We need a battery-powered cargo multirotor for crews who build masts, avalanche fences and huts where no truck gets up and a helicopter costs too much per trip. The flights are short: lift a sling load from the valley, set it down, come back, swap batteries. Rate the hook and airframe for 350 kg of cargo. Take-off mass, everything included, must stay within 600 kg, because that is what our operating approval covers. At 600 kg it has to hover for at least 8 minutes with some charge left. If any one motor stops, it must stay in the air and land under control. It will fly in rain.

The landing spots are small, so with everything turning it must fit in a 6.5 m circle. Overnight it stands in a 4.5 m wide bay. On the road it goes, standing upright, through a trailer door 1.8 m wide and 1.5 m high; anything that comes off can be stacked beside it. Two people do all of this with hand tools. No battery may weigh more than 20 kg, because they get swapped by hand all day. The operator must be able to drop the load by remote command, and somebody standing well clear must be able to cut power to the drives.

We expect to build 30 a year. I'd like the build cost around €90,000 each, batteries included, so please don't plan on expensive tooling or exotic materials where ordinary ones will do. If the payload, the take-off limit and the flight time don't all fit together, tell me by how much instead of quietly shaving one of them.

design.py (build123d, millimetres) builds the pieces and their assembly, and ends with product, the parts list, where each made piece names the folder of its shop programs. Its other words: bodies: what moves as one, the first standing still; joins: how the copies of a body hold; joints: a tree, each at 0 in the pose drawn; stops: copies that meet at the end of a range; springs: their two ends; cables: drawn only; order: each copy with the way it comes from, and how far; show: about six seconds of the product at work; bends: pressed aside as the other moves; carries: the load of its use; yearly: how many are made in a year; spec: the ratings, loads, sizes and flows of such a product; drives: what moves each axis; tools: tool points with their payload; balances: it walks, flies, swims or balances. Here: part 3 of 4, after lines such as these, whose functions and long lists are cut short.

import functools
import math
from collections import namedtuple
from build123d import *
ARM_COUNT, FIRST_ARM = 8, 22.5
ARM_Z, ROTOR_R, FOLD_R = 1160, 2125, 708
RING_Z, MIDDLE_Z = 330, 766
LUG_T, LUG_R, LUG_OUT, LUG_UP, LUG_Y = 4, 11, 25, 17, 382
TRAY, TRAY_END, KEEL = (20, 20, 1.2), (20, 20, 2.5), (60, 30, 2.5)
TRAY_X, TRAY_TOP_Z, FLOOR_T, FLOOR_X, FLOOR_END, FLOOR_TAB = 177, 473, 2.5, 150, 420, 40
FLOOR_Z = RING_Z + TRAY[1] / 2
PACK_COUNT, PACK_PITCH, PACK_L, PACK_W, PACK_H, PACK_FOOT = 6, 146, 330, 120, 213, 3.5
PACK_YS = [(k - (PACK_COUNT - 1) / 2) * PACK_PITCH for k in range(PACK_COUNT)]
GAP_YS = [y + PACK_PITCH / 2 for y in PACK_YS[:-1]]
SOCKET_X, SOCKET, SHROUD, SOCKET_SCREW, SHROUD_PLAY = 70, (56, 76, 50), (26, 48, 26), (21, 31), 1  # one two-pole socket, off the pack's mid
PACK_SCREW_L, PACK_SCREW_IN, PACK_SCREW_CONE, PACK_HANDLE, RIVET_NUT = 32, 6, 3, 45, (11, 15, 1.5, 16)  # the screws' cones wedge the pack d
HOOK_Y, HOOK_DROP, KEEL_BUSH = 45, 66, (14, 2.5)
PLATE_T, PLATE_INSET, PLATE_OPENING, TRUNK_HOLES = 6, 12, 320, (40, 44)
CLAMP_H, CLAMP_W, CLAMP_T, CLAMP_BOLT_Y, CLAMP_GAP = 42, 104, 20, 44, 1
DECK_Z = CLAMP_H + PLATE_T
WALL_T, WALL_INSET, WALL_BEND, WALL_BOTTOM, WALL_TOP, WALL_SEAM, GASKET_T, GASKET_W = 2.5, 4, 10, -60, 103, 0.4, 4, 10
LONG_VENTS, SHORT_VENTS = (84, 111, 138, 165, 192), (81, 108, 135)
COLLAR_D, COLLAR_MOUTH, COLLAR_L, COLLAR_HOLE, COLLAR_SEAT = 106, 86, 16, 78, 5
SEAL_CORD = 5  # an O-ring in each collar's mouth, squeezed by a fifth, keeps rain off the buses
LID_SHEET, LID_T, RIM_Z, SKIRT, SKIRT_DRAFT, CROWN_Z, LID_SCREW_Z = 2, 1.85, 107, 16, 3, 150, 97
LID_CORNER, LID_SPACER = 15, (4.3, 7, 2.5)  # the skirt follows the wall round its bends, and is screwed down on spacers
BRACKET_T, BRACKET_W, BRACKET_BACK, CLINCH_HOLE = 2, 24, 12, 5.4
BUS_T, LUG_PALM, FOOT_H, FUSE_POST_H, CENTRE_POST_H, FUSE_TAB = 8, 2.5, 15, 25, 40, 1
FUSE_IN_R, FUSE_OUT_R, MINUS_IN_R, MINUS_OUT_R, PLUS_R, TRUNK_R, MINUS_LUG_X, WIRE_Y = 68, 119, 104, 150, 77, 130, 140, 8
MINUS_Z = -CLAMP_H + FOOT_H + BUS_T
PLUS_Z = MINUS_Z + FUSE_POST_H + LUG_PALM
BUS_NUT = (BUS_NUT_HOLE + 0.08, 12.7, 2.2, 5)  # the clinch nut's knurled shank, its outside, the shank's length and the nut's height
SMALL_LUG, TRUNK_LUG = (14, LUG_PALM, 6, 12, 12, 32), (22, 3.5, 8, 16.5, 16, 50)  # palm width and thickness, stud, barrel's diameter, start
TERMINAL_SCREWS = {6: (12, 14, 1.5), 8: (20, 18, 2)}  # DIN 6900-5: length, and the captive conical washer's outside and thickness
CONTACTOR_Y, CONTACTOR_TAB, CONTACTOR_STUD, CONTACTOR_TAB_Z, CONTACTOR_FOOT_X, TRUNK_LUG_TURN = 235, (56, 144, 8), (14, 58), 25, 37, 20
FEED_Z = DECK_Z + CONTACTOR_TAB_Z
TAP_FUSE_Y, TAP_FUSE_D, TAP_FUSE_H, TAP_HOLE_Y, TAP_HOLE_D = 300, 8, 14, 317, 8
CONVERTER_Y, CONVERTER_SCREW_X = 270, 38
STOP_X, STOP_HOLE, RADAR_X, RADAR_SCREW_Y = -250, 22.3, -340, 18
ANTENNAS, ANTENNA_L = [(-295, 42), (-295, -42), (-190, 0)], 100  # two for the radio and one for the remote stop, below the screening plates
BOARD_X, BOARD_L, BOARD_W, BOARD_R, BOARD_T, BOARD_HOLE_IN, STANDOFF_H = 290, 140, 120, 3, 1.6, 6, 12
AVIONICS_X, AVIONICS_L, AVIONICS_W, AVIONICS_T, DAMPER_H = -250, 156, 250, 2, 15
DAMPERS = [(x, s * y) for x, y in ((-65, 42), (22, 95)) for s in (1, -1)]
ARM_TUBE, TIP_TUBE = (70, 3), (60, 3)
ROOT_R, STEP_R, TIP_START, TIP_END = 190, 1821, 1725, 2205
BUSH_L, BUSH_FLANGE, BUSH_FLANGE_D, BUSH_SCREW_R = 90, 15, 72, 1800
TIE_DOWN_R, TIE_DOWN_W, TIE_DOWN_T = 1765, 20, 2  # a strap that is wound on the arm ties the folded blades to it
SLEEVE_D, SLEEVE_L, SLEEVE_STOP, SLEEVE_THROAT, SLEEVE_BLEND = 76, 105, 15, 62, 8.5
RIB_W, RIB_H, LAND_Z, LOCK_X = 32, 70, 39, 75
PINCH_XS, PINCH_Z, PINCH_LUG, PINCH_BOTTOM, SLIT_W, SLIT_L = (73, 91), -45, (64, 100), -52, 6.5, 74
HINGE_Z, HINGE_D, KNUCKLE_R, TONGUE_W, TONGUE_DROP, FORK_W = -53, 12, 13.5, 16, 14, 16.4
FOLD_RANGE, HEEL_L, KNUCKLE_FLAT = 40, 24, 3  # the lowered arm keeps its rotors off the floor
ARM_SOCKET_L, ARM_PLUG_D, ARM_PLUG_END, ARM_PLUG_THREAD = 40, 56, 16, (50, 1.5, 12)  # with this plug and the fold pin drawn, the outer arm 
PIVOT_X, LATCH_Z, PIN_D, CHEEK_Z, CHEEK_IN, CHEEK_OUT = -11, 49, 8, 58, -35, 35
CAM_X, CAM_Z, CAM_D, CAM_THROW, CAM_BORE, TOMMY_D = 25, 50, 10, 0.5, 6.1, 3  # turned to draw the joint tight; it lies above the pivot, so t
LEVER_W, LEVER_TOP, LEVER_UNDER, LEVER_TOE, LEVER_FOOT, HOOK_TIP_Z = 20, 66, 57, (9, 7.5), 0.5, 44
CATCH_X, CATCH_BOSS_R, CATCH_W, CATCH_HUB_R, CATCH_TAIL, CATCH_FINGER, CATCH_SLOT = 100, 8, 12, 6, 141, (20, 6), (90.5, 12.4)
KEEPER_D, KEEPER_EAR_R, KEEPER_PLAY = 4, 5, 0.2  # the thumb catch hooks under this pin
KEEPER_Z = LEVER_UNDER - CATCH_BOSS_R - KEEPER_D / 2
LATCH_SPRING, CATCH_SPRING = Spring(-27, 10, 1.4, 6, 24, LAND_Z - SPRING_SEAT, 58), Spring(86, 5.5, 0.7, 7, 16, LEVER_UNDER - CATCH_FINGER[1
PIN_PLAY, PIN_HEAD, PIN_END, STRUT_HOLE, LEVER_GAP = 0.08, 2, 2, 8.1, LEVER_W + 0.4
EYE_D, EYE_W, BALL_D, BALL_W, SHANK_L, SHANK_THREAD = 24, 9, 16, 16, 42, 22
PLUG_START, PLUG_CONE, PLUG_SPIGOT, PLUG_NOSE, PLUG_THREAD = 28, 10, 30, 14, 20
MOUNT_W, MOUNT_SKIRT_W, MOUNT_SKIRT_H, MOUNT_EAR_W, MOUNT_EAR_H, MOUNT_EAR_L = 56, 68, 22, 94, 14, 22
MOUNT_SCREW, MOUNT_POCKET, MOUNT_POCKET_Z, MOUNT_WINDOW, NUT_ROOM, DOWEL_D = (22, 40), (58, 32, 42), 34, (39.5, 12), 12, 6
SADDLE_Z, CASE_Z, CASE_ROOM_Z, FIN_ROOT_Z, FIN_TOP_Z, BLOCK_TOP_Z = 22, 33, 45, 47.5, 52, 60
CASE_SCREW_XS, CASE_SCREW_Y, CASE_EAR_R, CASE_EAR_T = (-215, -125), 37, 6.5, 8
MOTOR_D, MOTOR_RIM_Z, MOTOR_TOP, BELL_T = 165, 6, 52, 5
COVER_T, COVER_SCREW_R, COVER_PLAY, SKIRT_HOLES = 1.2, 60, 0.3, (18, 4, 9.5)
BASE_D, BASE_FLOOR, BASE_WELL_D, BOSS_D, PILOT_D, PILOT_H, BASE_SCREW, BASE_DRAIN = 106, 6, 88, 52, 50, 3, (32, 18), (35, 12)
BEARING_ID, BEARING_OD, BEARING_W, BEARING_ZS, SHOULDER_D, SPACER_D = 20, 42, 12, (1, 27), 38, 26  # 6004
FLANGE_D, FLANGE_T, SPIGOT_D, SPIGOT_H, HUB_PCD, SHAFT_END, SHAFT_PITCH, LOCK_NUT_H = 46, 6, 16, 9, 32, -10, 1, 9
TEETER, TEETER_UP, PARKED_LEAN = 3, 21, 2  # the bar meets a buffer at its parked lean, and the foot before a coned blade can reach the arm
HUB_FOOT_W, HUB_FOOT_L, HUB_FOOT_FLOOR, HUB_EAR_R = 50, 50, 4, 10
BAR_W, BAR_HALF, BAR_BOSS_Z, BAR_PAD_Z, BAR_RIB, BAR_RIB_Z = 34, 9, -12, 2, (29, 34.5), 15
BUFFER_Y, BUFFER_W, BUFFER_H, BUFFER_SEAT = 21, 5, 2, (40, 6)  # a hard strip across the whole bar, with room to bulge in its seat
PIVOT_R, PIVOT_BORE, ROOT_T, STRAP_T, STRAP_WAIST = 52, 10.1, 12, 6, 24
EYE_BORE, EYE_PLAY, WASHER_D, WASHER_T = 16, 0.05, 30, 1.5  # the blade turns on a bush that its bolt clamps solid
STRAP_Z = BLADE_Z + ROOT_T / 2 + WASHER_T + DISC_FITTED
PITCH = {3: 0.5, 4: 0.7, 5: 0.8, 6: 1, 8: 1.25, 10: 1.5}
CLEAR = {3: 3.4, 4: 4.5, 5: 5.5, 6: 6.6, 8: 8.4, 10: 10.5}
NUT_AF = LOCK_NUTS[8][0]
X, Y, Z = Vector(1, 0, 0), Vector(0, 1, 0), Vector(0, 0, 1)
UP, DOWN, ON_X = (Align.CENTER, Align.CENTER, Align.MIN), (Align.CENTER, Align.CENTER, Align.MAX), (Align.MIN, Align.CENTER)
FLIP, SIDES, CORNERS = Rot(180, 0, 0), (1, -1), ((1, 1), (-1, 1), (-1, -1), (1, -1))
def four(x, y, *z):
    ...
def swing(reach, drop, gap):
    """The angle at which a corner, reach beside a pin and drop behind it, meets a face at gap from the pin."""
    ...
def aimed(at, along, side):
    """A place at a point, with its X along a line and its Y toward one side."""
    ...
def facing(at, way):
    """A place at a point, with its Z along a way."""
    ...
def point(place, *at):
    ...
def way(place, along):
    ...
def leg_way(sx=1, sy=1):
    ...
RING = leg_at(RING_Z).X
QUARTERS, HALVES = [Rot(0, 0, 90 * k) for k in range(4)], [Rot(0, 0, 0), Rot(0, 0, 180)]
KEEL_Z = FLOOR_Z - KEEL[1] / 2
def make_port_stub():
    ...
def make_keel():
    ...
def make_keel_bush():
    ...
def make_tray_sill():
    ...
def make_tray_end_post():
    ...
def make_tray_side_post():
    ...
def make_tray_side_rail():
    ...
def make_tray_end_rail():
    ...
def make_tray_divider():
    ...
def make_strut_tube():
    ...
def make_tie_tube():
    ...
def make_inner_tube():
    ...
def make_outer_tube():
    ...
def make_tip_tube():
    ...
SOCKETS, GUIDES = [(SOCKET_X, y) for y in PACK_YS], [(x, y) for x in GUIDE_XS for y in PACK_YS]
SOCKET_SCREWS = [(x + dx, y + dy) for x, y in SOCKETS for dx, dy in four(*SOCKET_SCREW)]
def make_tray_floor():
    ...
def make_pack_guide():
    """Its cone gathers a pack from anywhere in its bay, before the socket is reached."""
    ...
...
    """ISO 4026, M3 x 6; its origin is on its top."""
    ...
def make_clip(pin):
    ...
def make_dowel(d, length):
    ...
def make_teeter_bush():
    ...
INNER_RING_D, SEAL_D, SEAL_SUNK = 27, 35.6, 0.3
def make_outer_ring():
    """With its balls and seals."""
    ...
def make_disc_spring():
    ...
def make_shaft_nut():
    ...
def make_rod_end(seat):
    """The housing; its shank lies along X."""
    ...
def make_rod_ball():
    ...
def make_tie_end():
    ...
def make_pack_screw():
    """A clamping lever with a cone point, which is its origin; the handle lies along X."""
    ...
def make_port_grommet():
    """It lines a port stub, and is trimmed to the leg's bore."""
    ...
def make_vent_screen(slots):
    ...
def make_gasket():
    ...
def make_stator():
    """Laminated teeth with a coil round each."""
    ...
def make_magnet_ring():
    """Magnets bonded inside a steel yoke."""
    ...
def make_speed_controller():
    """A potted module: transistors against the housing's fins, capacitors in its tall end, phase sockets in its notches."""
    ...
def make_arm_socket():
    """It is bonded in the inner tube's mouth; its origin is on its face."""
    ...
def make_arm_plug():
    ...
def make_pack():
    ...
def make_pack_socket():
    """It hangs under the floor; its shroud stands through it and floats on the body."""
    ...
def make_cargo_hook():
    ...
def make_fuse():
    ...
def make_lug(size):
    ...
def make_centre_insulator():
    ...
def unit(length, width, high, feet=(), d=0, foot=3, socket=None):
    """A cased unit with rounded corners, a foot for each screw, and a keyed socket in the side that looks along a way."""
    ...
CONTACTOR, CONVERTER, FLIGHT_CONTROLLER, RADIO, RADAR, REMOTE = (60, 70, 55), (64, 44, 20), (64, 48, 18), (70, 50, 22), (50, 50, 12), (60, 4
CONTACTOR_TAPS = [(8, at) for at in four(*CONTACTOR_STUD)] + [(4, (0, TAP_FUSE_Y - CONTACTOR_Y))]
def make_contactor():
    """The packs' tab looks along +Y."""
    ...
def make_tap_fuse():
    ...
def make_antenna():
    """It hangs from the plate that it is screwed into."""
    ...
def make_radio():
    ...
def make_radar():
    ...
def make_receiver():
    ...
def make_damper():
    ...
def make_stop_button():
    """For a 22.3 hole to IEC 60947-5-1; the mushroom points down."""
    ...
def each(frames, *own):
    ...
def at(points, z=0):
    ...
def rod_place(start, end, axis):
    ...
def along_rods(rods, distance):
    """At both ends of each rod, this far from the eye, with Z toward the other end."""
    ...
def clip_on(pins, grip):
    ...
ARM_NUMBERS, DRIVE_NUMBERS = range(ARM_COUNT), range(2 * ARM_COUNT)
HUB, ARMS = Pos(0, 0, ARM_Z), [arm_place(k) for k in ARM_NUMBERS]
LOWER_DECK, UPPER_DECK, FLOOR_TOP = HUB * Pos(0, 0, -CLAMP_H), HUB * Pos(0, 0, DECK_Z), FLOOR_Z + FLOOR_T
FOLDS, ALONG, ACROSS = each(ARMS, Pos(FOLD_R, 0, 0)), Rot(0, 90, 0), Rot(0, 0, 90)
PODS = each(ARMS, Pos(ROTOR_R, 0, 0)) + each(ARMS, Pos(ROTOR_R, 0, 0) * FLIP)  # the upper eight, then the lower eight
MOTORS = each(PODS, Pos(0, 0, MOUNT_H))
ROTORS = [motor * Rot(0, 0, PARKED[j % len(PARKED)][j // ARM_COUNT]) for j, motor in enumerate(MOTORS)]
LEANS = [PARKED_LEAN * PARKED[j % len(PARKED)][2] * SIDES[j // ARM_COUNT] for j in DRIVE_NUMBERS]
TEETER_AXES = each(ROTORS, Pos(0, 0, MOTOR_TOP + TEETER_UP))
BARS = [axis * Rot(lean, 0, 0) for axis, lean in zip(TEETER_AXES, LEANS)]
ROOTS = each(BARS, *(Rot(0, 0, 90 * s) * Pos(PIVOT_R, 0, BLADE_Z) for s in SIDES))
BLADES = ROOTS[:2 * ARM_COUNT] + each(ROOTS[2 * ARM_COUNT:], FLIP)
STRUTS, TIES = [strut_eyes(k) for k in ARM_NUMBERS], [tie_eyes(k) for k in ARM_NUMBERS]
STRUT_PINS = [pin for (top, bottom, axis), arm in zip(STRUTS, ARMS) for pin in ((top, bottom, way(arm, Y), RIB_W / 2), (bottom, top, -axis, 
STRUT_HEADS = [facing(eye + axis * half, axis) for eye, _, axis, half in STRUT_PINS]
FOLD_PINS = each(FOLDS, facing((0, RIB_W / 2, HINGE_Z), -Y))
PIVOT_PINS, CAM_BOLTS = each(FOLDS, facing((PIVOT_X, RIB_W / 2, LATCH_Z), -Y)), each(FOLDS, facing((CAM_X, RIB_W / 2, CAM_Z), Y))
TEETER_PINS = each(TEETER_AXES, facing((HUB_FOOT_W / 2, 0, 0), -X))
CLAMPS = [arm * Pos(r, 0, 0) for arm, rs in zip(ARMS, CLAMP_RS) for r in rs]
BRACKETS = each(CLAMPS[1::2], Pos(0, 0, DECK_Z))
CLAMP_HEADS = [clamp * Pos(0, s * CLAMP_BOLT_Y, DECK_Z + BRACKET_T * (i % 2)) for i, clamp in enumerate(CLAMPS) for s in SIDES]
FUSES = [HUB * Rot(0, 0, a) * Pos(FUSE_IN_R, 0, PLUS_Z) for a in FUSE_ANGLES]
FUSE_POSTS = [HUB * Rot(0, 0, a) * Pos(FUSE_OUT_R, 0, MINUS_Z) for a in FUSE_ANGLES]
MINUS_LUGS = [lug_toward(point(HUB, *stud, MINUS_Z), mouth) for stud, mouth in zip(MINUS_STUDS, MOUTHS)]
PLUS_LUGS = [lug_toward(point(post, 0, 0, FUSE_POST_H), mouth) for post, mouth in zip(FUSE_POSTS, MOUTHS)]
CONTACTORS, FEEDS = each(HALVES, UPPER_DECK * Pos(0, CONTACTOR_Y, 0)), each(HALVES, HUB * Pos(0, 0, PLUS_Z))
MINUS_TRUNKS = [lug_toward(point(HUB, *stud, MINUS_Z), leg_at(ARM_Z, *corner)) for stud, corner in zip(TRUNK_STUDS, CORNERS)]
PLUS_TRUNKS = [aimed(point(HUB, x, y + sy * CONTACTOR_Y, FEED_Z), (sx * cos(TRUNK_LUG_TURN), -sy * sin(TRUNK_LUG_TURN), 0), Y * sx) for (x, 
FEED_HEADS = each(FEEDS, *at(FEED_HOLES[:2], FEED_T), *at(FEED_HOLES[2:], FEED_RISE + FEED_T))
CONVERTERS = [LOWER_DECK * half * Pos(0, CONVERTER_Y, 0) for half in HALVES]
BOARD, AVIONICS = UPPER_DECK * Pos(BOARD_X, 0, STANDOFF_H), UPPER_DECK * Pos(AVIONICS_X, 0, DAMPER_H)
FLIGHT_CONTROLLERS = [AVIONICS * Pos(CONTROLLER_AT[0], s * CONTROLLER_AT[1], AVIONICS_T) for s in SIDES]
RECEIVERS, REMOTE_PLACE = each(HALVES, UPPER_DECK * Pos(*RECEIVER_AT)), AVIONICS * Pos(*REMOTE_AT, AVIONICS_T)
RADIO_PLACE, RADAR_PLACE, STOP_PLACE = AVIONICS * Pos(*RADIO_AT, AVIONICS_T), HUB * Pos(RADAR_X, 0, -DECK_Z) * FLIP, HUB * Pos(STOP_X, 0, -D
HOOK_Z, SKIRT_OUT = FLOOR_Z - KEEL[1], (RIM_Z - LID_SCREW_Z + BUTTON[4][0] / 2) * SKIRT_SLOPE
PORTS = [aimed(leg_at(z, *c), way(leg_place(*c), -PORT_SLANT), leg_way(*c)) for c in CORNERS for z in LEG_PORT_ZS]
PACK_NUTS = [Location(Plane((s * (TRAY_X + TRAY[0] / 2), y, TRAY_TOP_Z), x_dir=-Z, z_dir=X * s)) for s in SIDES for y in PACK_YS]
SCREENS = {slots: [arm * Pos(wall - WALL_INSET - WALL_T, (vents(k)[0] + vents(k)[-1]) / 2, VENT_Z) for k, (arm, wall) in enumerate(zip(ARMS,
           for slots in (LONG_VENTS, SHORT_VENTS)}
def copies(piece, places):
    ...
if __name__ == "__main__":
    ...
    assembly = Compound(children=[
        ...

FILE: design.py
        Pos(0, 0, KEEL_Z) * ACROSS * make_keel(),  # Keel-1
        *copies(make_keel_bush(), [aimed((0, s * HOOK_Y, FLOOR_Z), -Z, X) for s in SIDES]),  # Keel bush
        *copies(make_port_stub(), PORTS),  # Port stub
        *copies(make_port_grommet(), PORTS),  # Port grommet
        *copies(make_tray_sill(), each(HALVES, Pos(TRAY_X, 0, RING_Z) * ACROSS)),  # Tray sill
        Pos(0, 0, FLOOR_Z) * make_tray_floor(),  # Tray floor-1
        *copies(make_tray_end_post(), [aimed((x, s * RING, RING_Z), Z, X) for s in SIDES for x in (TRAY_X, 0, -TRAY_X)]),  # Tray end post
        *copies(make_tray_side_post(), [aimed((s * TRAY_X, y, FLOOR_TOP), Z, X) for s in SIDES for y in GAP_YS[::2]]),  # Tray side post
        *copies(make_tray_side_rail(), each(HALVES, Pos(TRAY_X, 0, TRAY_TOP_Z) * ACROSS)),  # Tray side rail
        *copies(make_tray_end_rail(), each(HALVES[::-1], Pos(0, -RING, TRAY_TOP_Z))),  # Tray end rail
        *copies(make_tray_divider(), [Pos(0, y, TRAY_TOP_Z) for y in GAP_YS]),  # Tray divider
        *copies(make_pack_socket(), at(SOCKETS, FLOOR_Z)),  # Pack socket
        *copies(button_screw(4, 10), at(SOCKET_SCREWS, FLOOR_TOP)),  # Socket screw
        *copies(make_pack_guide(), at(GUIDES, FLOOR_TOP)),  # Pack guide
        *copies(cap_screw(6, 14), each(at(GUIDES, FLOOR_Z), FLIP)),  # Guide screw
        *copies(make_pack(), [Pos(0, y, FLOOR_TOP) for y in PACK_YS]),  # Battery pack
        *copies(make_rivet_nut(), PACK_NUTS),  # Rivet nut
        *copies(make_pack_screw(), each(PACK_NUTS, Pos(0, 0, PACK_L / 2 - PACK_SCREW_IN - TRAY_X - TRAY[0] / 2))),  # Pack screw
        Pos(0, 0, HOOK_Z) * make_cargo_hook(),  # Cargo hook-1
        *copies(button_screw(8, 45), [Pos(0, s * HOOK_Y, FLOOR_Z) for s in SIDES]),  # Hook screw

        HUB * Pos(0, 0, -DECK_Z) * make_lower_plate(),  # Lower plate-1
        HUB * Pos(0, 0, CLAMP_H) * make_upper_plate(),  # Upper plate-1
        *copies(cap_screw(6, 12), each([LOWER_DECK], *at(PLATE_PAD_SCREWS))),  # Pad screw
        *copies(make_root_clamp(), CLAMPS + each(CLAMPS, FLIP)),  # Root clamp
        *copies(cap_screw(8, 110), CLAMP_HEADS),  # Clamp bolt
        *copies(make_lock_nut(8), each(CLAMPS, *(Pos(0, s * CLAMP_BOLT_Y, -DECK_Z) * FLIP for s in SIDES))),  # Clamp nut
        *copies(button_screw(5, 16), each(CLAMPS[::2], Pos(0, 0, DECK_Z))),  # Root screw
        HUB * make_canopy_wall(),  # Canopy wall-1
        *copies(make_vent_screen(LONG_VENTS), SCREENS[LONG_VENTS]),  # Long vent screen
        *copies(make_vent_screen(SHORT_VENTS), SCREENS[SHORT_VENTS]),  # Short vent screen
        HUB * make_gasket(),  # Canopy gasket-1
        *copies(ring(*LID_SPACER), [arm * Pos(wall - WALL_INSET, 0, LID_SCREW_Z) * ALONG for arm, wall in zip(ARMS, WALLS)]),  # Lid spacer
        HUB * make_canopy_lid(),  # Canopy lid-1
        *copies(make_arm_collar(), [arm * Pos(wall - WALL_INSET, 0, 0) * ALONG for arm, wall in zip(ARMS, WALLS)]),  # Arm collar
        *copies(make_collar_seal(), [arm * Pos(wall - WALL_INSET + COLLAR_SEAT + SEAL_CORD / 2, 0, 0) * ALONG for arm, wall in zip(ARMS, WALLS)]),  # Collar seal
        *copies(make_canopy_bracket(), BRACKETS),  # Canopy bracket
        *copies(flanged(4, CLINCH_HOLE, 7.9, 0.9, 2), each(BRACKETS, facing((BRACKET_REACH - BRACKET_T, 0, LID_SCREW_Z - DECK_Z), -X))),  # Clinch nut
        *copies(button_screw(4, 12), [arm * Pos(wall + SKIRT_OUT, 0, LID_SCREW_Z) * ALONG for arm, wall in zip(ARMS, WALLS)]),  # Lid screw

        *copies(hexagon(17, FOOT_H, 6, 7, PLATE_T), each([LOWER_DECK], *at(BUS_FEET))),  # Bus foot
        HUB * Pos(0, 0, MINUS_Z - BUS_T) * make_minus_bus(),  # Minus bus-1
        *copies(cap_screw(6, 14), each([HUB], *at(BUS_FEET, MINUS_Z))),  # Bus screw
        LOWER_DECK * ring(CLEAR[10], 30, LUG_PALM),  # Insulator washer-1
        LOWER_DECK * Pos(0, 0, LUG_PALM) * make_centre_insulator(),  # Centre insulator-1
        *copies(cap_screw(10, 20), each([HUB], Pos(0, 0, -DECK_Z) * FLIP, Pos(0, 0, PLUS_Z))),  # Insulator screw
        HUB * Pos(0, 0, PLUS_Z - BUS_T) * make_plus_bus(),  # Plus bus-1
        *copies(flanged(8, *BUS_NUT), each(each([HUB], *at(TRUNK_STUDS, MINUS_Z - BUS_T), *at(FEED_STUDS, PLUS_Z - BUS_T)), FLIP)),  # Bus nut
        *copies(hexagon(17, FUSE_POST_H, 6, 9, BUS_T), FUSE_POSTS),  # Fuse post
        *copies(make_fuse(), FUSES),  # Motor fuse
        *copies(make_lug(SMALL_LUG), MINUS_LUGS + PLUS_LUGS),  # Motor lug
        *copies(make_terminal_screw(6), each(MINUS_LUGS, Pos(0, 0, LUG_PALM)) + each(FUSES, *at([(0, 0), (FUSE_OUT_R - FUSE_IN_R, 0)], FUSE_TAB))),  # Fuse screw
        *copies(make_lug(TRUNK_LUG), MINUS_TRUNKS + PLUS_TRUNKS),  # Trunk lug
        *copies(make_feed_bar(), FEEDS),  # Feed bar
        *copies(make_terminal_screw(8), each(MINUS_TRUNKS + PLUS_TRUNKS, Pos(0, 0, TRUNK_LUG[1])) + FEED_HEADS),  # Terminal screw
        *copies(make_tap_fuse(), each(HALVES, HUB * Pos(0, TAP_FUSE_Y, FEED_Z))),  # Tap fuse
        *copies(flanged(4.5, TAP_HOLE_D, 12, PLATE_T + 1, 2), each(HALVES, UPPER_DECK * Pos(0, TAP_HOLE_Y, 0))),  # Plate grommet
        *copies(make_contactor(), CONTACTORS),  # Contactor
        *copies(cap_screw(5, 10), each([UPPER_DECK], *at(CONTACTOR_SCREWS, 5))),  # Contactor screw
        *copies(unit(*CONVERTER, [(s * CONVERTER_SCREW_X, 0) for s in SIDES], 4, socket=-Y), CONVERTERS),  # Converter
        *copies(cap_screw(4, 8), each([LOWER_DECK], *at(CONVERTER_SCREWS, 3))),  # Converter screw
        STOP_PLACE * make_stop_button(),  # Stop button-1
        STOP_PLACE * Pos(0, 0, PLATE_T) * hexagon(27, 5, 22, 5),  # Stop button nut-1
        RADAR_PLACE * make_radar(),  # Radar altimeter-1
        *copies(cap_screw(4, 12), each([LOWER_DECK], *at(RADAR_SCREWS))),  # Radar screw
        *copies(hexagon(5.5, STANDOFF_H, 3, 7, PLATE_T), each([BOARD], *at(BOARD_HOLES, -STANDOFF_H))),  # Board pillar
        BOARD * make_hub_board(),  # Hub board-1
        *copies(cap_screw(3, 6), each([BOARD], *at(BOARD_HOLES, BOARD_T))),  # Board screw
        *copies(make_damper(), each([AVIONICS], *at(DAMPERS, -DAMPER_H))),  # Deck damper
        AVIONICS * make_avionics_deck(),  # Avionics deck-1
        *copies(cap_screw(4, 6), each([AVIONICS], *at(DAMPERS, AVIONICS_T))),  # Deck screw
        *copies(unit(*FLIGHT_CONTROLLER, socket=X), FLIGHT_CONTROLLERS),  # Flight controller
        *copies(make_receiver(), RECEIVERS),  # Satellite receiver
        RADIO_PLACE * make_radio(),  # Radio-1
        REMOTE_PLACE * unit(*REMOTE, socket=X),  # Remote stop-1
        *copies(make_antenna(), each([HUB], *at(ANTENNAS, -DECK_Z))),  # Antenna

        *copies(make_inner_tube(), ARMS),  # Inner tube
        *copies(make_arm_socket(), each(FOLDS, Pos(-SLEEVE_STOP, 0, 0) * ALONG)),  # Arm socket
        *copies(make_arm_plug(), each(FOLDS, Pos(-SLEEVE_STOP, 0, 0) * ALONG)),  # Arm plug
        *copies(make_inner_sleeve(), FOLDS),  # Inner sleeve
        *copies(make_outer_sleeve(), FOLDS),  # Outer sleeve
        *copies(cap_screw(5, 30), [p for s in SIDES for p in each(FOLDS, *(facing((s * x, RIB_W / 2, PINCH_Z), Y) for x in PINCH_XS))]),  # Pinch screw
        *copies(button_screw(4, 6), [p for s in SIDES for p in each(FOLDS, Pos(s * LOCK_X, 0, LAND_Z))]),  # Lock screw
        *copies(make_fold_pin(), FOLD_PINS),  # Fold pin
        *copies(make_clip(HINGE_D), clip_on(FOLD_PINS, RIB_W)),  # Fold clip
        *copies(make_latch_lever(), FOLDS),  # Latch lever
        *copies(make_latch_spring(), each(FOLDS, Pos(LATCH_SPRING.x, 0, LATCH_SPRING.foot))),  # Latch spring
        *copies(make_latch_pin(), PIVOT_PINS),  # Latch pin
        *copies(make_clip(PIN_D), clip_on(PIVOT_PINS, RIB_W)),  # Latch clip
        *copies(make_latch_cam(), each(FOLDS, aimed((CAM_X, -LEVER_GAP / 2, CAM_Z + CAM_THROW), Z, X))),  # Latch cam
        *copies(button_screw(6, 40), CAM_BOLTS),  # Cam bolt

        *copies(make_lock_nut(6), each(CAM_BOLTS, Pos(0, 0, -RIB_W) * FLIP)),  # Cam nut
        *copies(make_latch_catch(), FOLDS),  # Latch catch
        *copies(make_catch_spring(), each(FOLDS, Pos(CATCH_SPRING.x, 0, CATCH_SPRING.foot))),  # Catch spring
        *copies(make_dowel(KEEPER_D, LEVER_W), each(FOLDS, facing((CATCH_X, LEVER_W / 2, LEVER_UNDER), -Y))),  # Catch pin
        *copies(make_dowel(KEEPER_D, RIB_W), each(FOLDS, facing((CATCH_X, RIB_W / 2, KEEPER_Z), -Y))),  # Keeper pin
        *copies(make_strut_tube(), [rod_place(*strut) for strut in STRUTS]),  # Strut tube
        *copies(make_strut_plug(), along_rods(STRUTS, PLUG_START)),  # Strut plug
        *copies(make_rod_end(BALL_D), [rod_place(eye, other, axis) for eye, other, axis, _ in STRUT_PINS]),  # Strut end
        *copies(make_rod_ball(), [facing(eye, axis) for eye, _, axis, _ in STRUT_PINS]),  # Strut ball
        *copies(cap_screw(8, 45), STRUT_HEADS[::2]),  # Strut bolt
        *copies(cap_screw(8, 35), STRUT_HEADS[1::2]),  # Lug bolt
        *copies(make_lock_nut(8), [facing(eye - axis * half, -axis) for eye, _, axis, half in STRUT_PINS]),  # Strut nut
        *copies(make_tie_tube(), [rod_place(*tie, Z) for tie in TIES]),  # Tie tube
        *copies(make_tie_plug(), along_rods(TIES, PLUG_START)),  # Tie plug
        *copies(make_tie_end(), [rod_place(a, b, Z) for tie in TIES for a, b in (tie, tie[::-1])]),  # Tie end
        *copies(cap_screw(8, 25), [Pos(eye + Z * BALL_W / 2) for tie in TIES for eye in tie]),  # Tie screw
        *copies(hexagon(NUT_AF, 4, 8, 4), along_rods(STRUTS + TIES, PLUG_START - 4)),  # Jam nut
        *copies(make_outer_tube(), ARMS),  # Outer tube
        *copies(ring(ARM_TUBE[0], ARM_TUBE[0] + 2 * TIE_DOWN_T, TIE_DOWN_W), each(ARMS, Pos(TIE_DOWN_R, 0, 0) * ALONG)),  # Blade strap
        *copies(make_tip_bush(), each(ARMS, Pos(STEP_R, 0, 0) * ALONG)),  # Tip bush
        *copies(make_tip_tube(), ARMS),  # Tip tube
        *copies(make_tip_cap(), each(ARMS, Pos(TIP_END, 0, 0) * ALONG)),  # Tip cap
        *copies(button_screw(3, 8), each(PODS, Pos(BUSH_SCREW_R - ROTOR_R, 0, ARM_TUBE[0] / 2))),  # Bush screw

        *copies(make_motor_mount(), PODS),  # Motor mount
        *copies(make_dowel(DOWEL_D, 12), each(PODS, Pos(0, 0, TIP_TUBE[0] / 2 - TIP_TUBE[1]))),  # Mount dowel
        *copies(cap_screw(6, 25), each(PODS, *at(four(*MOUNT_SCREW)[:2], MOUNT_EAR_H))),  # Mount screw
        *copies(make_controller_saddle(), PODS),  # Controller saddle
        *copies(make_speed_controller(), PODS),  # Speed controller
        *copies(make_controller_housing(), PODS),  # Controller housing
        *copies(cap_screw(5, 80), each(PODS, *at(CASE_SCREWS[::2], CASE_Z + CASE_EAR_T))),  # Housing screw
        *copies(make_motor_base(), MOTORS),  # Motor base
        *copies(cap_screw(6, 16), each(MOTORS, *at(four(*BASE_SCREW), BASE_FLOOR))),  # Base screw
        *copies(make_stator(), MOTORS),  # Stator
        *copies(make_outer_ring(), each(MOTORS, *(Pos(0, 0, z) for z in BEARING_ZS))),  # Bearing outer ring
        *copies(ring(BEARING_ID, INNER_RING_D, BEARING_W), each(MOTORS, *(Pos(0, 0, z) for z in BEARING_ZS))),  # Bearing inner ring
        *copies(make_bearing_spacer(), each(MOTORS, Pos(0, 0, BEARING_ZS[0] + BEARING_W))),  # Bearing spacer
        *copies(make_motor_shaft(), ROTORS),  # Motor shaft
        *copies(make_shaft_nut(), each(ROTORS, Pos(0, 0, BEARING_ZS[0] - LOCK_NUT_H))),  # Shaft nut
        *copies(make_magnet_ring(), ROTORS),  # Magnet ring
        *copies(make_motor_bell(), ROTORS),  # Motor bell
        *copies(make_motor_cover(), each(ROTORS, Pos(0, 0, MOTOR_TOP))),  # Motor cover
        *copies(button_screw(3, 6), each(ROTORS, *at(COVER_SCREWS, MOTOR_TOP + COVER_T))),  # Cover screw
        *copies(make_hub_foot(), each(ROTORS, Pos(0, 0, MOTOR_TOP))),  # Hub foot
        *copies(cap_screw(6, 16), each(ROTORS, *at(HUB_SCREWS, MOTOR_TOP + HUB_FOOT_FLOOR))),  # Hub screw
        *copies(make_teeter_pin(), TEETER_PINS),  # Teeter pin
        *copies(make_clip(PIN_D), clip_on(TEETER_PINS, HUB_FOOT_W)),  # Teeter clip
        *copies(make_set_screw(), each(TEETER_AXES, Pos(SET_SCREW_X, 0, (PIN_D - PIN_PLAY) / 2 + 6))),  # Set screw
        *copies(Box(BAR_W, BUFFER_W, BUFFER_H, align=UP), each(ROTORS, *at(BUFFERS, MOTOR_TOP + BUFFER_Z))),  # Teeter buffer
        *copies(make_hub_bar(), BARS),  # Hub bar
        *copies(make_teeter_bush(), each(BARS, *(facing((s * BAR_W / 2, 0, 0), X * s) for s in SIDES))),  # Teeter bush
        *copies(make_hub_strap(), each(BARS, Pos(0, 0, STRAP_Z))),  # Hub strap
        *copies(make_blade_bush(), each(BARS, *at(PIVOTS, BAR_PAD_Z))),  # Blade bush
        *copies(make_disc_spring(), each(ROOTS, Pos(0, 0, ROOT_T / 2 + WASHER_T))),  # Blade spring
        *copies(ring(EYE_BORE + 0.1, WASHER_D, WASHER_T), each(ROOTS, Pos(0, 0, -ROOT_T / 2 - WASHER_T), Pos(0, 0, ROOT_T / 2))),  # Blade washer
        *copies(button_screw(10, 35), each(BARS, *at(PIVOTS, STRAP_Z + STRAP_T))),  # Blade bolt
        *copies(make_upper_blade(), BLADES[:2 * ARM_COUNT]),  # Upper blade
        *copies(make_lower_blade(), BLADES[2 * ARM_COUNT:]),  # Lower blade
    ])


# ================================================================ Names of copies
def one(name, k=0):
    return f"{name}-{k + 1}"


def some(name, k, count):
    """The copies that belong to number k, where each has count of them."""
    return [one(name, k * count + i) for i in range(count)]


def every(name, count, first=0, stride=1):
    return [one(name, first + stride * i) for i in range(count)]


def blade(i):
    return one("Upper blade", i) if i < 2 * ARM_COUNT else one("Lower blade", i - 2 * ARM_COUNT)


def xyz(vector):
    return [round(v, 4) for v in Vector(vector)]


LEG_NAMES = dict(zip(CORNERS, ("Right leg-1", "Left leg-2", "Right leg-2", "Left leg-1")))
RAIL_NAMES = ("Side rail-1", "Cross rail-1", "Side rail-2", "Cross rail-2")

# ================================================================ Pieces
FRAME_STEEL, TUBING, PLATE, STEEL = "structural steel S355", "aluminium 6061-T6", "aluminium 7075-T6", "alloy steel 42CrMo4"
POWDER, ANODISED, ARM_GREY, BLUE, BLADE_GREY = "#1b1b1c paint", "#28282a anodised", "#3a3a3c anodised", "#1d5c8f paint", "#454547 plastic"
WELDED = ["Skid end", "Skid riser", "Skid bridge", "Right leg", "Left leg", "Side rail", "Cross rail", "Middle rail", "Long knee", "Short knee", "Leg pad", "Strut lug", "Port stub",
          "Keel", "Keel bush", "Tray sill", "Tray floor", "Tray end post", "Tray side post", "Tray side rail", "Tray end rail", "Tray divider"]
MADE = [
    (WELDED, FRAME_STEEL, POWDER),
    (["Inner tube", "Outer tube", "Tip tube"], PLATE, ARM_GREY),
    (["Lower plate", "Upper plate", "Inner sleeve", "Outer sleeve", "Latch lever", "Latch catch", "Pack guide", "Motor mount", "Hub foot", "Hub bar", "Hub strap"], PLATE, ANODISED),
    (["Root clamp", "Strut tube", "Strut plug", "Tie tube", "Tie plug", "Tip bush", "Tip cap", "Controller saddle", "Controller housing", "Motor base", "Motor bell", "Motor cover", "Avionics deck"], TUBING, ANODISED),
    (["Canopy bracket"], "aluminium 5052-H32", "aluminium"),
    (["Fold pin", "Latch pin", "Latch cam", "Teeter pin", "Motor shaft"], STEEL, "nickel"),
    (["Bearing spacer", "Blade bush"], "stainless steel 303", "stainless steel"),
    (["Latch spring", "Catch spring"], "stainless steel 304", "stainless steel"),
    (["Minus bus", "Plus bus"], TUBING, "tin"),
    (["Feed bar"], "copper", "tin"),
    (["Canopy wall", "Canopy lid"], "ABS", BLUE),
    (["Arm collar"], "PA12", BLUE),
    (["Hub board"], "FR4", "green plastic"),
]
FASTENERS = {  # screws go into tapped holes with medium threadlocker
    "Hook screw": "ISO7380 M8x45", "Socket screw": "ISO7380 M4x10", "Guide screw": "ISO4762 M6x14", "Pad screw": "ISO4762 M6x12", "Clamp bolt": "ISO4762 M8x110", "Clamp nut": "ISO7040 M8",
    "Root screw": "ISO7380 M5x16", "Clinch nut": "CLINCH M4", "Lid screw": "ISO7380 M4x12", "Bus screw": "ISO4762 M6x14", "Insulator screw": "ISO4762 M10x20",
    "Contactor screw": "ISO4762 M5x10", "Converter screw": "ISO4762 M4x8", "Radar screw": "ISO4762 M4x12", "Board screw": "ISO4762 M3x6", "Deck screw": "ISO4762 M4x6",
    "Pinch screw": "ISO4762 M5x30", "Lock screw": "ISO7380 M4x6", "Fold clip": "DIN6799 9", "Latch clip": "DIN6799 6", "Cam bolt": "ISO7380 M6x40", "Cam nut": "ISO7040 M6",
    "Catch pin": "ISO2338 4x20", "Keeper pin": "ISO2338 4x32", "Strut bolt": "ISO4762 M8x45", "Lug bolt": "ISO4762 M8x35", "Strut nut": "ISO7040 M8", "Tie screw": "ISO4762 M8x25",
    "Jam nut": "ISO4035 M8", "Bush screw": "ISO7380 M3x8", "Mount dowel": "ISO2338 6x12", "Mount screw": "ISO4762 M6x25", "Housing screw": "ISO4762 M5x80", "Base screw": "ISO4762 M6x16",
    "Hub screw": "ISO4762 M6x16", "Cover screw": "ISO7380 M3x6", "Teeter clip": "DIN6799 6", "Set screw": "ISO4026 M3x6", "Blade bolt": "ISO7380 M10x35",
}


def thread(male, d, start, end, pitch=None):
    return {"male": male, "d": d, "pitch": pitch or PITCH[d], "from": xyz(start), "to": xyz(end)}


def bought(name, material, finish, grams, *threads):
    return {"bought": name, "material": material, "finish": finish, "grams": grams, **({"threads": list(threads)} if threads else {})}


def pillar_threads(d, high, depth, stud):
    return thread(True, d, (0, 0, 0), (0, 0, -stud)), thread(False, d, (0, 0, high), (0, 0, high - depth))


def terminal_screw(d, grams):
    length, _, washer = TERMINAL_SCREWS[d]
    return bought(f"socket screw M{d} x {length} with captive conical washer DIN 6900-5", "bolt steel 23MnB4", "zinc steel", grams, thread(True, d, (0, 0, 0), (0, 0, washer - length)))


ROD_END, SHANK = "rod end ISO 12240-4 M8 male, with spacers", thread(True, 8, (SHANK_L - SHANK_THREAD, 0, 0), (SHANK_L, 0, 0))
ARM_CONNECTOR = "sealed screw-locked circular {}, four power contacts 250 A and eight signal contacts, M50x1.5"
BLADE = "carbon fibre folding propeller blade 57 x 20 inch, {}, from a matched and balanced pair, 3,000 rpm"
MOTOR_KIT = "frameless brushless outrunner motor 160 x 28, 36 slots, 42 poles, 38 rpm/V, 100 V, 35 N m"
UNITS = {
    "Skid plug": bought("ribbed tube end plug for 35 x 1.5", "HDPE", "black plastic", 8),
    "Port grommet": bought("rubber cable sleeve 26 x 1, cut to length", "rubber", "black rubber", 4),
    "Pack socket": bought("touch-proof floating two-pole blind-mate power socket 300 A, 600 A peak, with signal contacts and through terminals for 70 mm2", "PA6-GF30", "black plastic", 320,
                          *(thread(False, 4, (*p, 0), (*p, -10)) for p in four(*SOCKET_SCREW))),
    "Battery pack": bought("smart lithium battery pack 24S 88.8 V 36 Ah 15 C in a hard case, with BMS protection, output switch, fuse and thermistors", "PC", "#5c5c5e plastic", 17000),
    "Rivet nut": bought("self-locking rivet nut M8, flat head", "steel DC01", "blackened steel", 6, thread(False, 8, (0, 0, RIVET_NUT[2]), (0, 0, -RIVET_NUT[3]))),
    "Pack screw": bought("adjustable clamping lever M8 x 32 with cone point", STEEL, "blackened steel", 45, thread(True, 8, (0, 0, PACK_SCREW_CONE), (0, 0, PACK_SCREW_L))),
    "Cargo hook": bought("electric cargo release hook 12 V, 500 kg, with CAN load cell and sealed plugs, IP67", "aluminium 7075-T6", ANODISED, 750, *(thread(False, 8, (0, s * HOOK_Y, 0), (0, s * HOOK_Y, -20)) for s in SIDES)),
    "Canopy gasket": bought("self-adhesive EPDM foam tape 10 x 4", "foam", "black rubber", 12),
    "Long vent screen": bought("self-adhesive water-repellent vent membrane 80 x 130", "PET", "#123c5e plastic", 2),
    "Short vent screen": bought("self-adhesive water-repellent vent membrane 80 x 76", "PET", "#123c5e plastic", 1),
    "Lid spacer": bought("nylon spacer 4.3 x 7 x 2.5", "PA6", "black plastic", 0.1),
    "Bus foot": bought("standoff insulator M6 x 15, male and female", "PBT-GF30", "#8c2a1e plastic", 8, *pillar_threads(6, FOOT_H, 7, PLATE_T)),
    "Fuse post": bought("standoff insulator M6 x 25, male and female", "PBT-GF30", "#8c2a1e plastic", 20, *pillar_threads(6, FUSE_POST_H, 9, BUS_T)),
    "Centre insulator": bought("standoff insulator M10, 40 x 40", "PBT-GF30", "#8c2a1e plastic", 110, thread(False, 10, (0, 0, 0), (0, 0, 15)),
                               thread(False, 10, (0, 0, CENTRE_POST_H), (0, 0, CENTRE_POST_H - 15))),
    "Insulator washer": bought("large washer ISO 7093 10.5 x 30 x 2.5", "mild steel S235", "zinc steel", 12),
    "Motor fuse": bought("bolt-down fuse 250 A 125 V", "copper", "#d9d2c0 plastic", 14),
    "Motor lug": bought("cable lug 25 mm2 M6", "copper", "tin", 14),
    "Trunk lug": bought("cable lug 70 mm2 M8", "copper", "tin", 45),
    "Fuse screw": terminal_screw(6, 7),
    "Terminal screw": terminal_screw(8, 17),
    "Bus nut": bought("self-clinching nut M8", "steel C45", "zinc steel", 4, thread(False, 8, (0, 0, BUS_NUT[3]), (0, 0, -BUS_NUT[2]))),
    "Contactor": bought("sealed DC contactor 1000 A, 2000 A peak, 150 V, coil 12 V 6 W, with precharge resistor", "PBT-GF30", "black plastic", 1100,
                        *(thread(False, d, (*p, CONTACTOR_TAB_Z), (*p, CONTACTOR_TAB_Z - CONTACTOR_TAB[2])) for d, p in CONTACTOR_TAPS)),
    "Plate grommet": bought("rubber cable grommet 4.5 for an 8 hole", "rubber", "black rubber", 0.5),
    "Tap fuse": bought("screw-in terminal fuse 5 A 125 V, M4", "PBT-GF30", "#d9d2c0 plastic", 3, thread(True, 4, (0, 0, 0), (0, 0, -6))),
    "Converter": bought("DC converter 60-120 V to 12 V 8 A with input fuse", "aluminium 6061-T6", "aluminium", 130),
    "Stop button": bought("emergency stop button 22 mm, latching, two break contacts, 24 V 6 A", "PA6", "red plastic", 45, thread(True, 22, (0, 0, 0), (0, 0, 16), 1)),
    "Stop button nut": bought("panel nut M22x1", "PA6", "black plastic", 3, thread(False, 22, (0, 0, 0), (0, 0, 5), 1)),
    "Radar altimeter": bought("radar altimeter 24 GHz, CAN, 12 V 2 W", "PC", "black plastic", 60, *(thread(False, 4, (0, s * RADAR_SCREW_Y, 0), (0, s * RADAR_SCREW_Y, 8)) for s in SIDES)),
    "Board pillar": bought("hexagon pillar M3 x 12, male and female", "brass C360", "brass", 3, *pillar_threads(3, STANDOFF_H, 7, PLATE_T)),
    "Deck damper": bought("rubber mount 15 x 15 M4, male and female", "rubber", "black rubber", 7, *pillar_threads(4, DAMPER_H, 6, PLATE_T)),
    "Flight controller": bought("flight controller with three inertial sensors and two barometers, three CAN ports, sixteen PWM outputs, 5 V 2 W", "aluminium 6061-T6", "orange paint", 90),
    "Satellite receiver": bought("RTK satellite receiver with antenna, for moving-base heading, CAN, 5 V 0.5 W", "PC", "black plastic", 50),
    "Radio": bought("telemetry and control radio with fan, 12 V 6 W", "aluminium 6061-T6", "dark grey paint", 120),
    "Remote stop": bought("radio emergency stop receiver with hand transmitter, two latching break contacts, two supply inputs, 12 V 1 W", "PC", "yellow plastic", 70),
    "Antenna": bought("bulkhead whip antenna 100 mm, M10", "TPE", "black rubber", 15, thread(True, 10, (0, 0, 0), (0, 0, PLATE_T))),
    "Arm socket": bought(ARM_CONNECTOR.format("socket"), "PA6-GF30", "black plastic", 150, thread(False, ARM_PLUG_THREAD[0], (0, 0, 0), (0, 0, -ARM_PLUG_THREAD[2] - 2), ARM_PLUG_THREAD[1])),
    "Arm plug": bought(ARM_CONNECTOR.format("plug"), "PA6-GF30", "black plastic", 140, thread(True, ARM_PLUG_THREAD[0], (0, 0, 0), (0, 0, -ARM_PLUG_THREAD[2]), ARM_PLUG_THREAD[1])),
    "Blade strap": bought("hook-and-loop strap 20 x 700", "fabric", "#303032 plastic", 7),
    "Strut end": bought(ROD_END, STEEL, "blackened steel", 32, SHANK),
    "Strut ball": bought(ROD_END, "bearing steel 100Cr6", "steel", 9),
    "Tie end": bought("rod end ISO 12240-4 M8 male, 16 wide over its spacers", STEEL, "blackened steel", 40, SHANK),
    "Speed controller": bought("sensorless speed controller module 24S 240 A, 300 A peak, potted to IP67, PWM and CAN", "FR4", "black plastic", 360),
    "Stator": bought(MOTOR_KIT, "electrical steel M270-35A", "#232120 paint", 2500),
    "Magnet ring": bought(MOTOR_KIT, "mild steel S235", "steel", 480),
    "Shaft nut": bought("self-locking shaft nut KMK 4 M20x1", "steel C45", "steel", 30, thread(False, BEARING_ID, (0, 0, 0), (0, 0, LOCK_NUT_H), SHAFT_PITCH)),
    "Teeter bush": bought("PTFE-lined flanged bush ISO 3547 8 x 10 x 9.5", "phosphor bronze", "bronze", 3),
    "Teeter buffer": bought("polyurethane rubber strip 5 x 2, 34 long, 95 Shore A", "rubber", "black rubber", 0.4),
    "Upper blade": bought(BLADE.format("anticlockwise"), "carbon fibre", BLADE_GREY, 230),
    "Lower blade": bought(BLADE.format("clockwise"), "carbon fibre", BLADE_GREY, 230),
    "Blade washer": bought("PTFE-lined steel thrust washer 16 x 30 x 1.5", "steel DC01", "blackened steel", 6),
    "Blade spring": bought("disc spring DIN 2093 C 31.5 x 16.3 x 0.8", "spring steel", "blackened steel", 4),
}
pieces = {name: {"folder": name.lower().replace(" ", "_"), "material": material, "finish": finish} for names, material, finish in MADE for name in names}
pieces |= {name: {"bought": size, "finish": "blackened steel"} for name, size in FASTENERS.items()} | UNITS
pieces |= {name: {"bought": "BEARING 6004"} for name in ("Bearing outer ring", "Bearing inner ring")} | {"Collar seal": {"bought": "ORING 70x5"}}

# ================================================================ Bodies, joins and joints
bodies, joins, joints, stops, springs, bends, drives = {"frame": []}, [], [], [], [], [], []

for c, corner in enumerate(CORNERS):  # TIG welds throughout the frame
    leg, hands = LEG_NAMES[corner], ((c, 0), ((c + 1) % 4, 1))
    pairs = [(one("Skid end", c), one("Skid riser", c)), (one("Skid riser", c), one("Skid bridge", corner[0] < 0)), (leg, one("Skid end", c)), (leg, one("Leg pad", c)),
             *((leg, stub) for stub in some("Port stub", c, 2))]
    for q, hand in hands:
        knees = [one("Short knee", 2 * q + hand)] + [one("Long knee", q - 1 + hand)] * (q % 2)
        pairs += [(leg, RAIL_NAMES[q]), (leg, one("Middle rail", q)), *((knee, host) for knee in knees for host in (leg, RAIL_NAMES[q]))]
    joins += [[*pair, "weld"] for pair in pairs] + [[one("Skid plug", c), one("Skid end", c), "press"]]
    joins += [[*pair, "glue"] for pair in zip(some("Port grommet", c, 2), some("Port stub", c, 2))]
for end in range(2):
    pairs = [(name, one("Cross rail", end)) for name in ["Keel-1", *every("Tray sill", 2), *some("Tray end post", end, 3)]]
    pairs += [(name, one("Tray end rail", end)) for name in some("Tray end post", end, 3) + every("Tray side rail", 2)]
    pairs += [(name, one("Tray side rail", end)) for name in some("Tray side post", end, 3) + every("Tray divider", len(GAP_YS))]
    pairs += [(name, "Tray floor-1") for name in some("Tray side post", end, 3) + [one("Tray sill", end)]]
    joins += [[*pair, "weld"] for pair in pairs] + [[nut, one("Tray side rail", end), "crimp"] for nut in some("Rivet nut", end, PACK_COUNT)]
joins += [*([name, "Keel-1", "weld"] for name in ["Tray floor-1", *every("Keel bush", 2)]), ["Canopy gasket-1", "Canopy wall-1", "glue"]]
joins += [[name, "Canopy wall-1", "glue"] for name in every("Long vent screen", 4) + every("Short vent screen", 4)]
joins += [[nut, name, "press"] for i, name in enumerate(("Minus bus-1", "Plus bus-1")) for nut in some("Bus nut", i, 4)]
joins += [[name, "Avionics deck-1", "glue"] for name in [*every("Flight controller", 2), "Radio-1", "Remote stop-1"]]  # on foam tape
joins += [[name, "Upper plate-1", "glue"] for name in every("Satellite receiver", 2) + every("Plate grommet", 2)]

LATCH_RANGE, CATCH_RANGE = swing(LEVER_TOE[0], -LEVER_TOE[1], LATCH_Z - LAND_Z), swing(*CATCH_FINGER, 0)
BLADE_RANGE = 180 - swing(PIVOT_R - BAR_RIB[1], BAR_W / 2, BAR_W / 2)

for k in ARM_NUMBERS:
    arm, latch, thumb, fold = (f"{name} {k + 1}" for name in ("arm", "latch", "catch", "fold"))
    inner, outer, lever, cam, catch, keeper = (one(name, k) for name in ("Inner sleeve", "Outer sleeve", "Latch lever", "Latch cam", "Latch catch", "Keeper pin"))
    bodies[arm] = [outer, cam, keeper, *(one(name, k) for name in ("Cam bolt", "Cam nut", "Lock screw", "Outer tube", "Blade strap", "Tip bush", "Tip tube", "Tip cap")), *some("Pinch screw", k, 2)]
    bodies[latch], bodies[thumb] = [lever, one("Catch pin", k)], [catch]
    joins += [[name, RAIL_NAMES[(k + 1) // 2 % 4], "weld"] for name in some("Strut lug", k, 2)]
    joins += [[plug, one(f"{rod} tube", k), "glue"] for rod in ("Strut", "Tie") for plug in some(f"{rod} plug", k, 2)]  # epoxy
    joins += [[inner, one("Inner tube", k), "clamp"], [outer, one("Outer tube", k), "clamp"], [one("Tip bush", k), one("Outer tube", k), "glue"],
              [one("Tip bush", k), one("Tip tube", k), "glue"], [one("Tip cap", k), one("Tip tube", k), "glue"], [one("Arm collar", k), "Canopy wall-1", "glue"],
              [one("Clinch nut", k), one("Canopy bracket", k), "press"], [keeper, outer, "press"], [one("Catch pin", k), lever, "press"],
              [one("Collar seal", k), one("Arm collar", k), "press"], [one("Arm socket", k), one("Inner tube", k), "glue"], [one("Blade strap", k), one("Outer tube", k), "tie"]]
    joins += [[half, one("Inner tube", k), "clamp"] for half in some("Root clamp", k, 2)] + [[one("Motor mount", k), one("Tip tube", k), "clamp"]]
    on_fold, across_arm = lambda x, z: xyz(point(FOLDS[k], x, 0, z)), way(ARMS[k], Y)
    joints += [{"name": latch, "type": "hinge", "on": "frame", "moves": latch, "at": on_fold(PIVOT_X, LATCH_Z), "axis": xyz(-across_arm), "range": [0, LATCH_RANGE],
                "after": {thumb: CATCH_RANGE}, "holds_by": [catch, keeper]},
               {"name": thumb, "type": "hinge", "on": latch, "moves": thumb, "at": on_fold(CATCH_X, LEVER_UNDER), "axis": xyz(across_arm), "range": [0, CATCH_RANGE]},
               {"name": fold, "type": "hinge", "on": "frame", "moves": arm, "at": on_fold(0, HINGE_Z), "axis": xyz(across_arm), "range": [0, FOLD_RANGE],
                "after": {thumb: CATCH_RANGE, latch: LATCH_RANGE}, "holds_by": [lever, cam]}]
    stops += [{"joint": latch, "at": 0, "between": [lever, keeper]}, {"joint": latch, "at": LATCH_RANGE, "between": [lever, inner]},
              *({"joint": thumb, "at": angle, "between": [catch, lever]} for angle in (0, CATCH_RANGE)), *({"joint": fold, "at": angle, "between": [outer, inner]} for angle in (0, FOLD_RANGE))]
    springs += [{"copy": one(name, k), "from": [under, on_fold(spring.x, spring.foot)], "to": [latch, on_fold(spring.x, spring.top)]}
                for name, spring, under in (("Latch spring", LATCH_SPRING, "frame"), ("Catch spring", CATCH_SPRING, thumb))]

for j in DRIVE_NUMBERS:
    arm, name = f"arm {j % ARM_COUNT + 1}", f"{'upper' if j < ARM_COUNT else 'lower'} {{}} {j % ARM_COUNT + 1}"
    rotor, teeter = name.format("rotor"), name.format("teeter")
    kit = lambda **counts: [copy for piece, count in counts.items() for copy in some(piece.replace("_", " "), j, count)]
    bodies[arm] += kit(Bush_screw=1, Motor_mount=1, Mount_dowel=1, Mount_screw=2, Controller_saddle=1, Speed_controller=1, Controller_housing=1, Housing_screw=2,
                       Motor_base=1, Base_screw=4, Stator=1, Bearing_outer_ring=2)
    bodies[rotor] = kit(Motor_shaft=1, Bearing_inner_ring=2, Bearing_spacer=1, Shaft_nut=1, Magnet_ring=1, Motor_bell=1, Motor_cover=1, Cover_screw=3,
                        Hub_foot=1, Hub_screw=4, Teeter_pin=1, Teeter_clip=1, Set_screw=1, Teeter_buffer=2)
    bodies[teeter] = kit(Hub_bar=1, Teeter_bush=2, Hub_strap=1, Blade_bush=2, Blade_washer=4, Blade_spring=2, Blade_bolt=2)
    joins += [[one(a, j), one(b, j), how] for a, b, how in (("Stator", "Motor base", "glue"), ("Magnet ring", "Motor bell", "glue"), ("Mount dowel", "Motor mount", "press"),
                                                          ("Speed controller", "Controller housing", "glue"))]
    joins += [[copy, one(host, j), how] for piece, host, how in (("Bearing outer ring", "Motor base", "press"), ("Bearing inner ring", "Motor shaft", "press"), ("Teeter bush", "Hub bar", "press"),
                                                               ("Teeter buffer", "Hub foot", "glue")) for copy in some(piece, j, 2)]
    bends += [[buffer, one("Hub bar", j)] for buffer in some("Teeter buffer", j, 2)]
    swings = [-TEETER - LEANS[j], TEETER - LEANS[j]]
    joints += [{"name": rotor, "type": "hinge", "on": arm, "moves": rotor, "at": xyz(MOTORS[j].position), "axis": xyz(way(MOTORS[j], Z))},
               {"name": teeter, "type": "hinge", "on": rotor, "moves": teeter, "at": xyz(BARS[j].position), "axis": xyz(way(BARS[j], X)), "range": swings, "holds_by": "load"}]
    stops += [{"joint": teeter, "at": angle, "between": [one("Hub bar", j), one("Hub foot", j)]} for angle in swings]
    drives += [{"joint": rotor, "by": [one("Stator", j), one("Magnet ring", j)], "rated": 35, "peak": 69, "speed": 2850 * 6, "brake": False}]
    for i, letter in ((2 * j, "a"), (2 * j + 1, "b")):
        hinge = name.format("blade") + letter
        bodies[hinge] = [blade(i)]
        joints += [{"name": hinge, "type": "hinge", "on": teeter, "moves": hinge, "at": xyz(ROOTS[i].position), "axis": xyz(way(ROOTS[i], Z)), "range": [-BLADE_RANGE, BLADE_RANGE],
                    "holds_by": [one("Blade washer", 2 * i + 1), blade(i)]}]
        stops += [{"joint": hinge, "at": s * BLADE_RANGE, "between": [blade(i), one("Hub bar", j)]} for s in SIDES]

# ================================================================ Order of assembly
order = []


def put(names, start=None, travel=40, **words):
    return {"put": [names] if isinstance(names, str) else list(names), **({} if start is None else {"from": xyz(Vector(start).normalized()), "travel": travel}), **words}


def group(name, *steps):
    order.append({"group": name, "steps": list(steps)})
    return "@" + name


def from_above(*layers):
    order.extend(put(names, Z, travel) for names, travel in layers)


def knee_step(name, q, hand):
    return put(name, way(QUARTERS[q], leg_way(1, hand) * -1 - Y * hand), 60)


def end_frame(end):
    """Two legs with their rails and knees, welded flat in a jig."""
    q, out = 2 * end + 1, X * (1 - 2 * end)
    return group(f"end frame {end + 1}", put(LEG_NAMES[CORNERS[q]]), put([RAIL_NAMES[q], one("Middle rail", q)], out), put(LEG_NAMES[CORNERS[q - 1]], out),
                 *(knee_step(one(knee, first + i), q, hand) for knee, first in (("Short knee", 2 * q), ("Long knee", q - 1)) for i, hand in enumerate(SIDES)))


ends = [end_frame(end) for end in range(2)]
order += [put(ends[0]), put([*every("Side rail", 2), *every("Middle rail", 2, stride=2), "Keel-1", *every("Tray sill", 2)], -Y), put("Tray floor-1", -Y, 900), put(ends[1], -Y, 60)]
order += [knee_step(one("Short knee", 2 * q + i), q, hand) for q in (0, 2) for i, hand in enumerate(SIDES)]
order += [put(every("Skid end", 4), -Z), *(put(one("Skid riser", c), -Y * sy) for c, (_, sy) in enumerate(CORNERS)),
          *(put(one("Skid bridge", i), leg_way(s, 0), 60) for i, s in enumerate(SIDES)), *(put(one("Skid plug", c), Y * sy) for c, (_, sy) in enumerate(CORNERS))]
from_above((every("Tray end post", 6) + every("Tray side post", 6) + every("Keel bush", 2), 40), (every("Tray side rail", 2), 30), (every("Tray end rail", 2), 30), (every("Tray divider", len(GAP_YS)), 30),
           (every("Leg pad", 4), 20))
order += [put(some("Strut lug", k, 2), way(QUARTERS[(k + 1) // 2 % 4], (LUG_OUT, 0, LUG_UP))) for k in ARM_NUMBERS]
order += [put(one(name, i), way(port, X), travel) for name, travel in (("Port stub", 10), ("Port grommet", 62)) for i, port in enumerate(PORTS)]
order += [put(["Cargo hook-1", *every("Pack socket", PACK_COUNT)], -Z), put([*every("Socket screw", len(SOCKET_SCREWS)), *every("Pack guide", len(GUIDES)), *every("Hook screw", 2)], Z, 60),
          put(every("Guide screw", len(GUIDES)), -Z, 20), *(put(some("Rivet nut", i, PACK_COUNT), X * s, 20) for i, s in enumerate(SIDES))]

minus, plus = (group(name.lower(), put(one(name)), put(some("Bus nut", i, 4), -Z, 8)) for i, name in enumerate(("Minus bus", "Plus bus")))
from_above(("Lower plate-1", 30), (every("Pad screw", 16), 20), ([*every("Bus foot", 4), "Insulator washer-1", *every("Converter", 2)], 20), ("Centre insulator-1", 20), (minus, 60),
           (every("Bus screw", 4) + every("Converter screw", 4) + every("Motor lug", 16) + every("Trunk lug", 4), 20), (every("Fuse screw", 16) + every("Terminal screw", 4), 20),
           (every("Fuse post", 16), 20), (plus, 20), (["Insulator screw-2", *every("Motor lug", 16, 16)], 20), (every("Motor fuse", 16), 20), (every("Fuse screw", 32, 16), 20))
order += [put(["Insulator screw-1", "Stop button-1", "Radar altimeter-1", *every("Antenna", len(ANTENNAS))], -Z, 60), put(["Stop button nut-1", *every("Radar screw", 2)], Z, 50),
          put(every("Root clamp", 16, 16), Z, 20)]
screens = [put(one(name, i), way(place, -X), 10) for name, slots in (("Long vent screen", LONG_VENTS), ("Short vent screen", SHORT_VENTS)) for i, place in enumerate(SCREENS[slots])]
wall = group("canopy wall", put("Canopy wall-1"), *screens, put("Canopy gasket-1", Z, 20), *(put([one("Arm collar", k), one("Lid spacer", k)], way(ARMS[k], X), 20) for k in ARM_NUMBERS))
order += [put(wall, Z, 120), *(put(one("Inner tube", k), way(ARMS[k], X), 230) for k in ARM_NUMBERS)]
brackets = [group(f"bracket {k + 1}", put(one("Canopy bracket", k)), put(one("Clinch nut", k), way(ARMS[k], -X), 8)) for k in ARM_NUMBERS]
from_above((every("Root clamp", 16), 110), ("Upper plate-1", 70), *((bracket, 60) for bracket in brackets), (every("Clamp bolt", 32) + every("Root screw", 8), 120))
order += [put(some("Clamp nut", k, 4), path=[[0, 0, -40], xyz(way(ARMS[k], X * 500))]) for k in ARM_NUMBERS]


def rod(kind, k, first, second, nuts):
    """A tube with a bonded plug, a jam nut and a rod end at each end."""
    along = second - first
    eye = lambda i: [one(f"{kind} end", 2 * k + i)] + [one("Strut ball", 2 * k + i)] * (kind == "Strut")
    fitting = lambda i, toward: [put(eye(i)), put(one("Jam nut", nuts + 2 * k + i), toward), put(one(f"{kind} plug", 2 * k + i), toward)]
    far = group(f"{kind.lower()} end {k + 1}", *fitting(1, -along))
    return group(f"{kind.lower()} {k + 1}", *fitting(0, along), put(one(f"{kind} tube", k), along), put(far, along))


for k, arm in enumerate(ARMS):
    order += [put(one("Collar seal", k), way(arm, X), 400)]
    order += [put(one(name, k), way(arm, X), 100) for name in ("Arm socket", "Inner sleeve", "Arm plug")]
order += [put(every("Lock screw", 8, 8), Z, 20)]
for k, (top, bottom, axis) in enumerate(STRUTS):
    strut = rod("Strut", k, top, bottom, 0)
    order += [put(strut, -Z, turn={"at": xyz(top), "axis": xyz(axis * (-1) ** k), "angle": -4})]  # its foot swings in between the lugs last
    for bolt, i in (("Strut bolt", 2 * k), ("Lug bolt", 2 * k + 1)):
        order += [put(one(bolt, k), STRUT_PINS[i][2], 50), put(one("Strut nut", i), -STRUT_PINS[i][2], 15)]
    order += [put(some("Pinch screw", k + ARM_COUNT, 2), way(ARMS[k], Y))]  # they also close the fork on the strut's ball
    tie = rod("Tie", k, *TIES[k], 2 * ARM_COUNT)
    order += [put(tie, Z, 70)]
order += [put(every("Tie screw", 16), Z)]

for k, arm in enumerate(ARMS):
    out, side = way(arm, X), way(arm, Y)
    outer = group(f"outer arm {k + 1}", put(one("Outer tube", k)), put(one("Tip bush", k), out, 100), put(one("Tip tube", k), out, 120), put(one("Tip cap", k), out, 20),
                  put(one("Bush screw", k), Z, 20), put(one("Bush screw", k + ARM_COUNT), -Z, 20), put(one("Outer sleeve", k), -out, 100), put(one("Lock screw", k), Z, 20),
                  put(one("Latch cam", k), Z, 20), put([*some("Pinch screw", k, 2), one("Cam bolt", k), one("Keeper pin", k)], side, 45), put(one("Cam nut", k), -side, 15),
                  put(one("Blade strap", k), in_place="wound"))
    order += [put(outer, out), put(one("Fold pin", k), side), put(one("Fold clip", k), way(FOLD_PINS[k], -X), 16), put(one("Latch spring", k), Z, 25),
              put(one("Latch catch", k), path=[xyz(out * -4), [0, 0, 30]]), put(one("Catch spring", k), Z, 20), put(one("Latch lever", k), Z, 30),
              put([one("Latch pin", k), one("Catch pin", k)], side), put(one("Latch clip", k), way(PIVOT_PINS[k], -X), 12)]


def on_pods(piece, count=1, travel=30):
    """The upper pods' copies from above, then the lower pods' from below."""
    order.extend(put(every(piece, ARM_COUNT * count, first * count), up, travel) for first, up in ((0, Z), (ARM_COUNT, -Z)))


def bearing(i):
    return [one("Bearing outer ring", i), one("Bearing inner ring", i)]


on_pods("Motor mount"), on_pods("Mount dowel"), on_pods("Mount screw", 2, 45), on_pods("Controller saddle")
for j, pod in enumerate(PODS):
    up = way(pod, Z)
    controller = group(f"controller {j + 1}", put(one("Controller housing", j)), put(one("Speed controller", j), -up, 30))
    core = group(f"stator {j + 1}", put(one("Motor base", j)), put(one("Stator", j), up), put(bearing(2 * j), -up, 20), put(one("Bearing spacer", j), up, 30), put(bearing(2 * j + 1), up, 20))
    bell = group(f"bell {j + 1}", put(one("Motor bell", j)), put([one("Magnet ring", j), one("Motor shaft", j)], -up), put(one("Hub foot", j), up, 20),
                 put(some("Hub screw", j, 4) + some("Teeter buffer", j, 2), up, 30))
    motor = group(f"motor {j + 1}", put(core), put(bell, up, 60), put(one("Shaft nut", j), -up, 15))  # the shaft is in its bearing before the magnets reach the stator
    order += [put(controller, up, 20), put(motor, up, 20), put(some("Base screw", j, 4), up, 90)]
on_pods("Housing screw", 2, 90), on_pods("Motor cover", 1, 40), on_pods("Cover screw", 3)
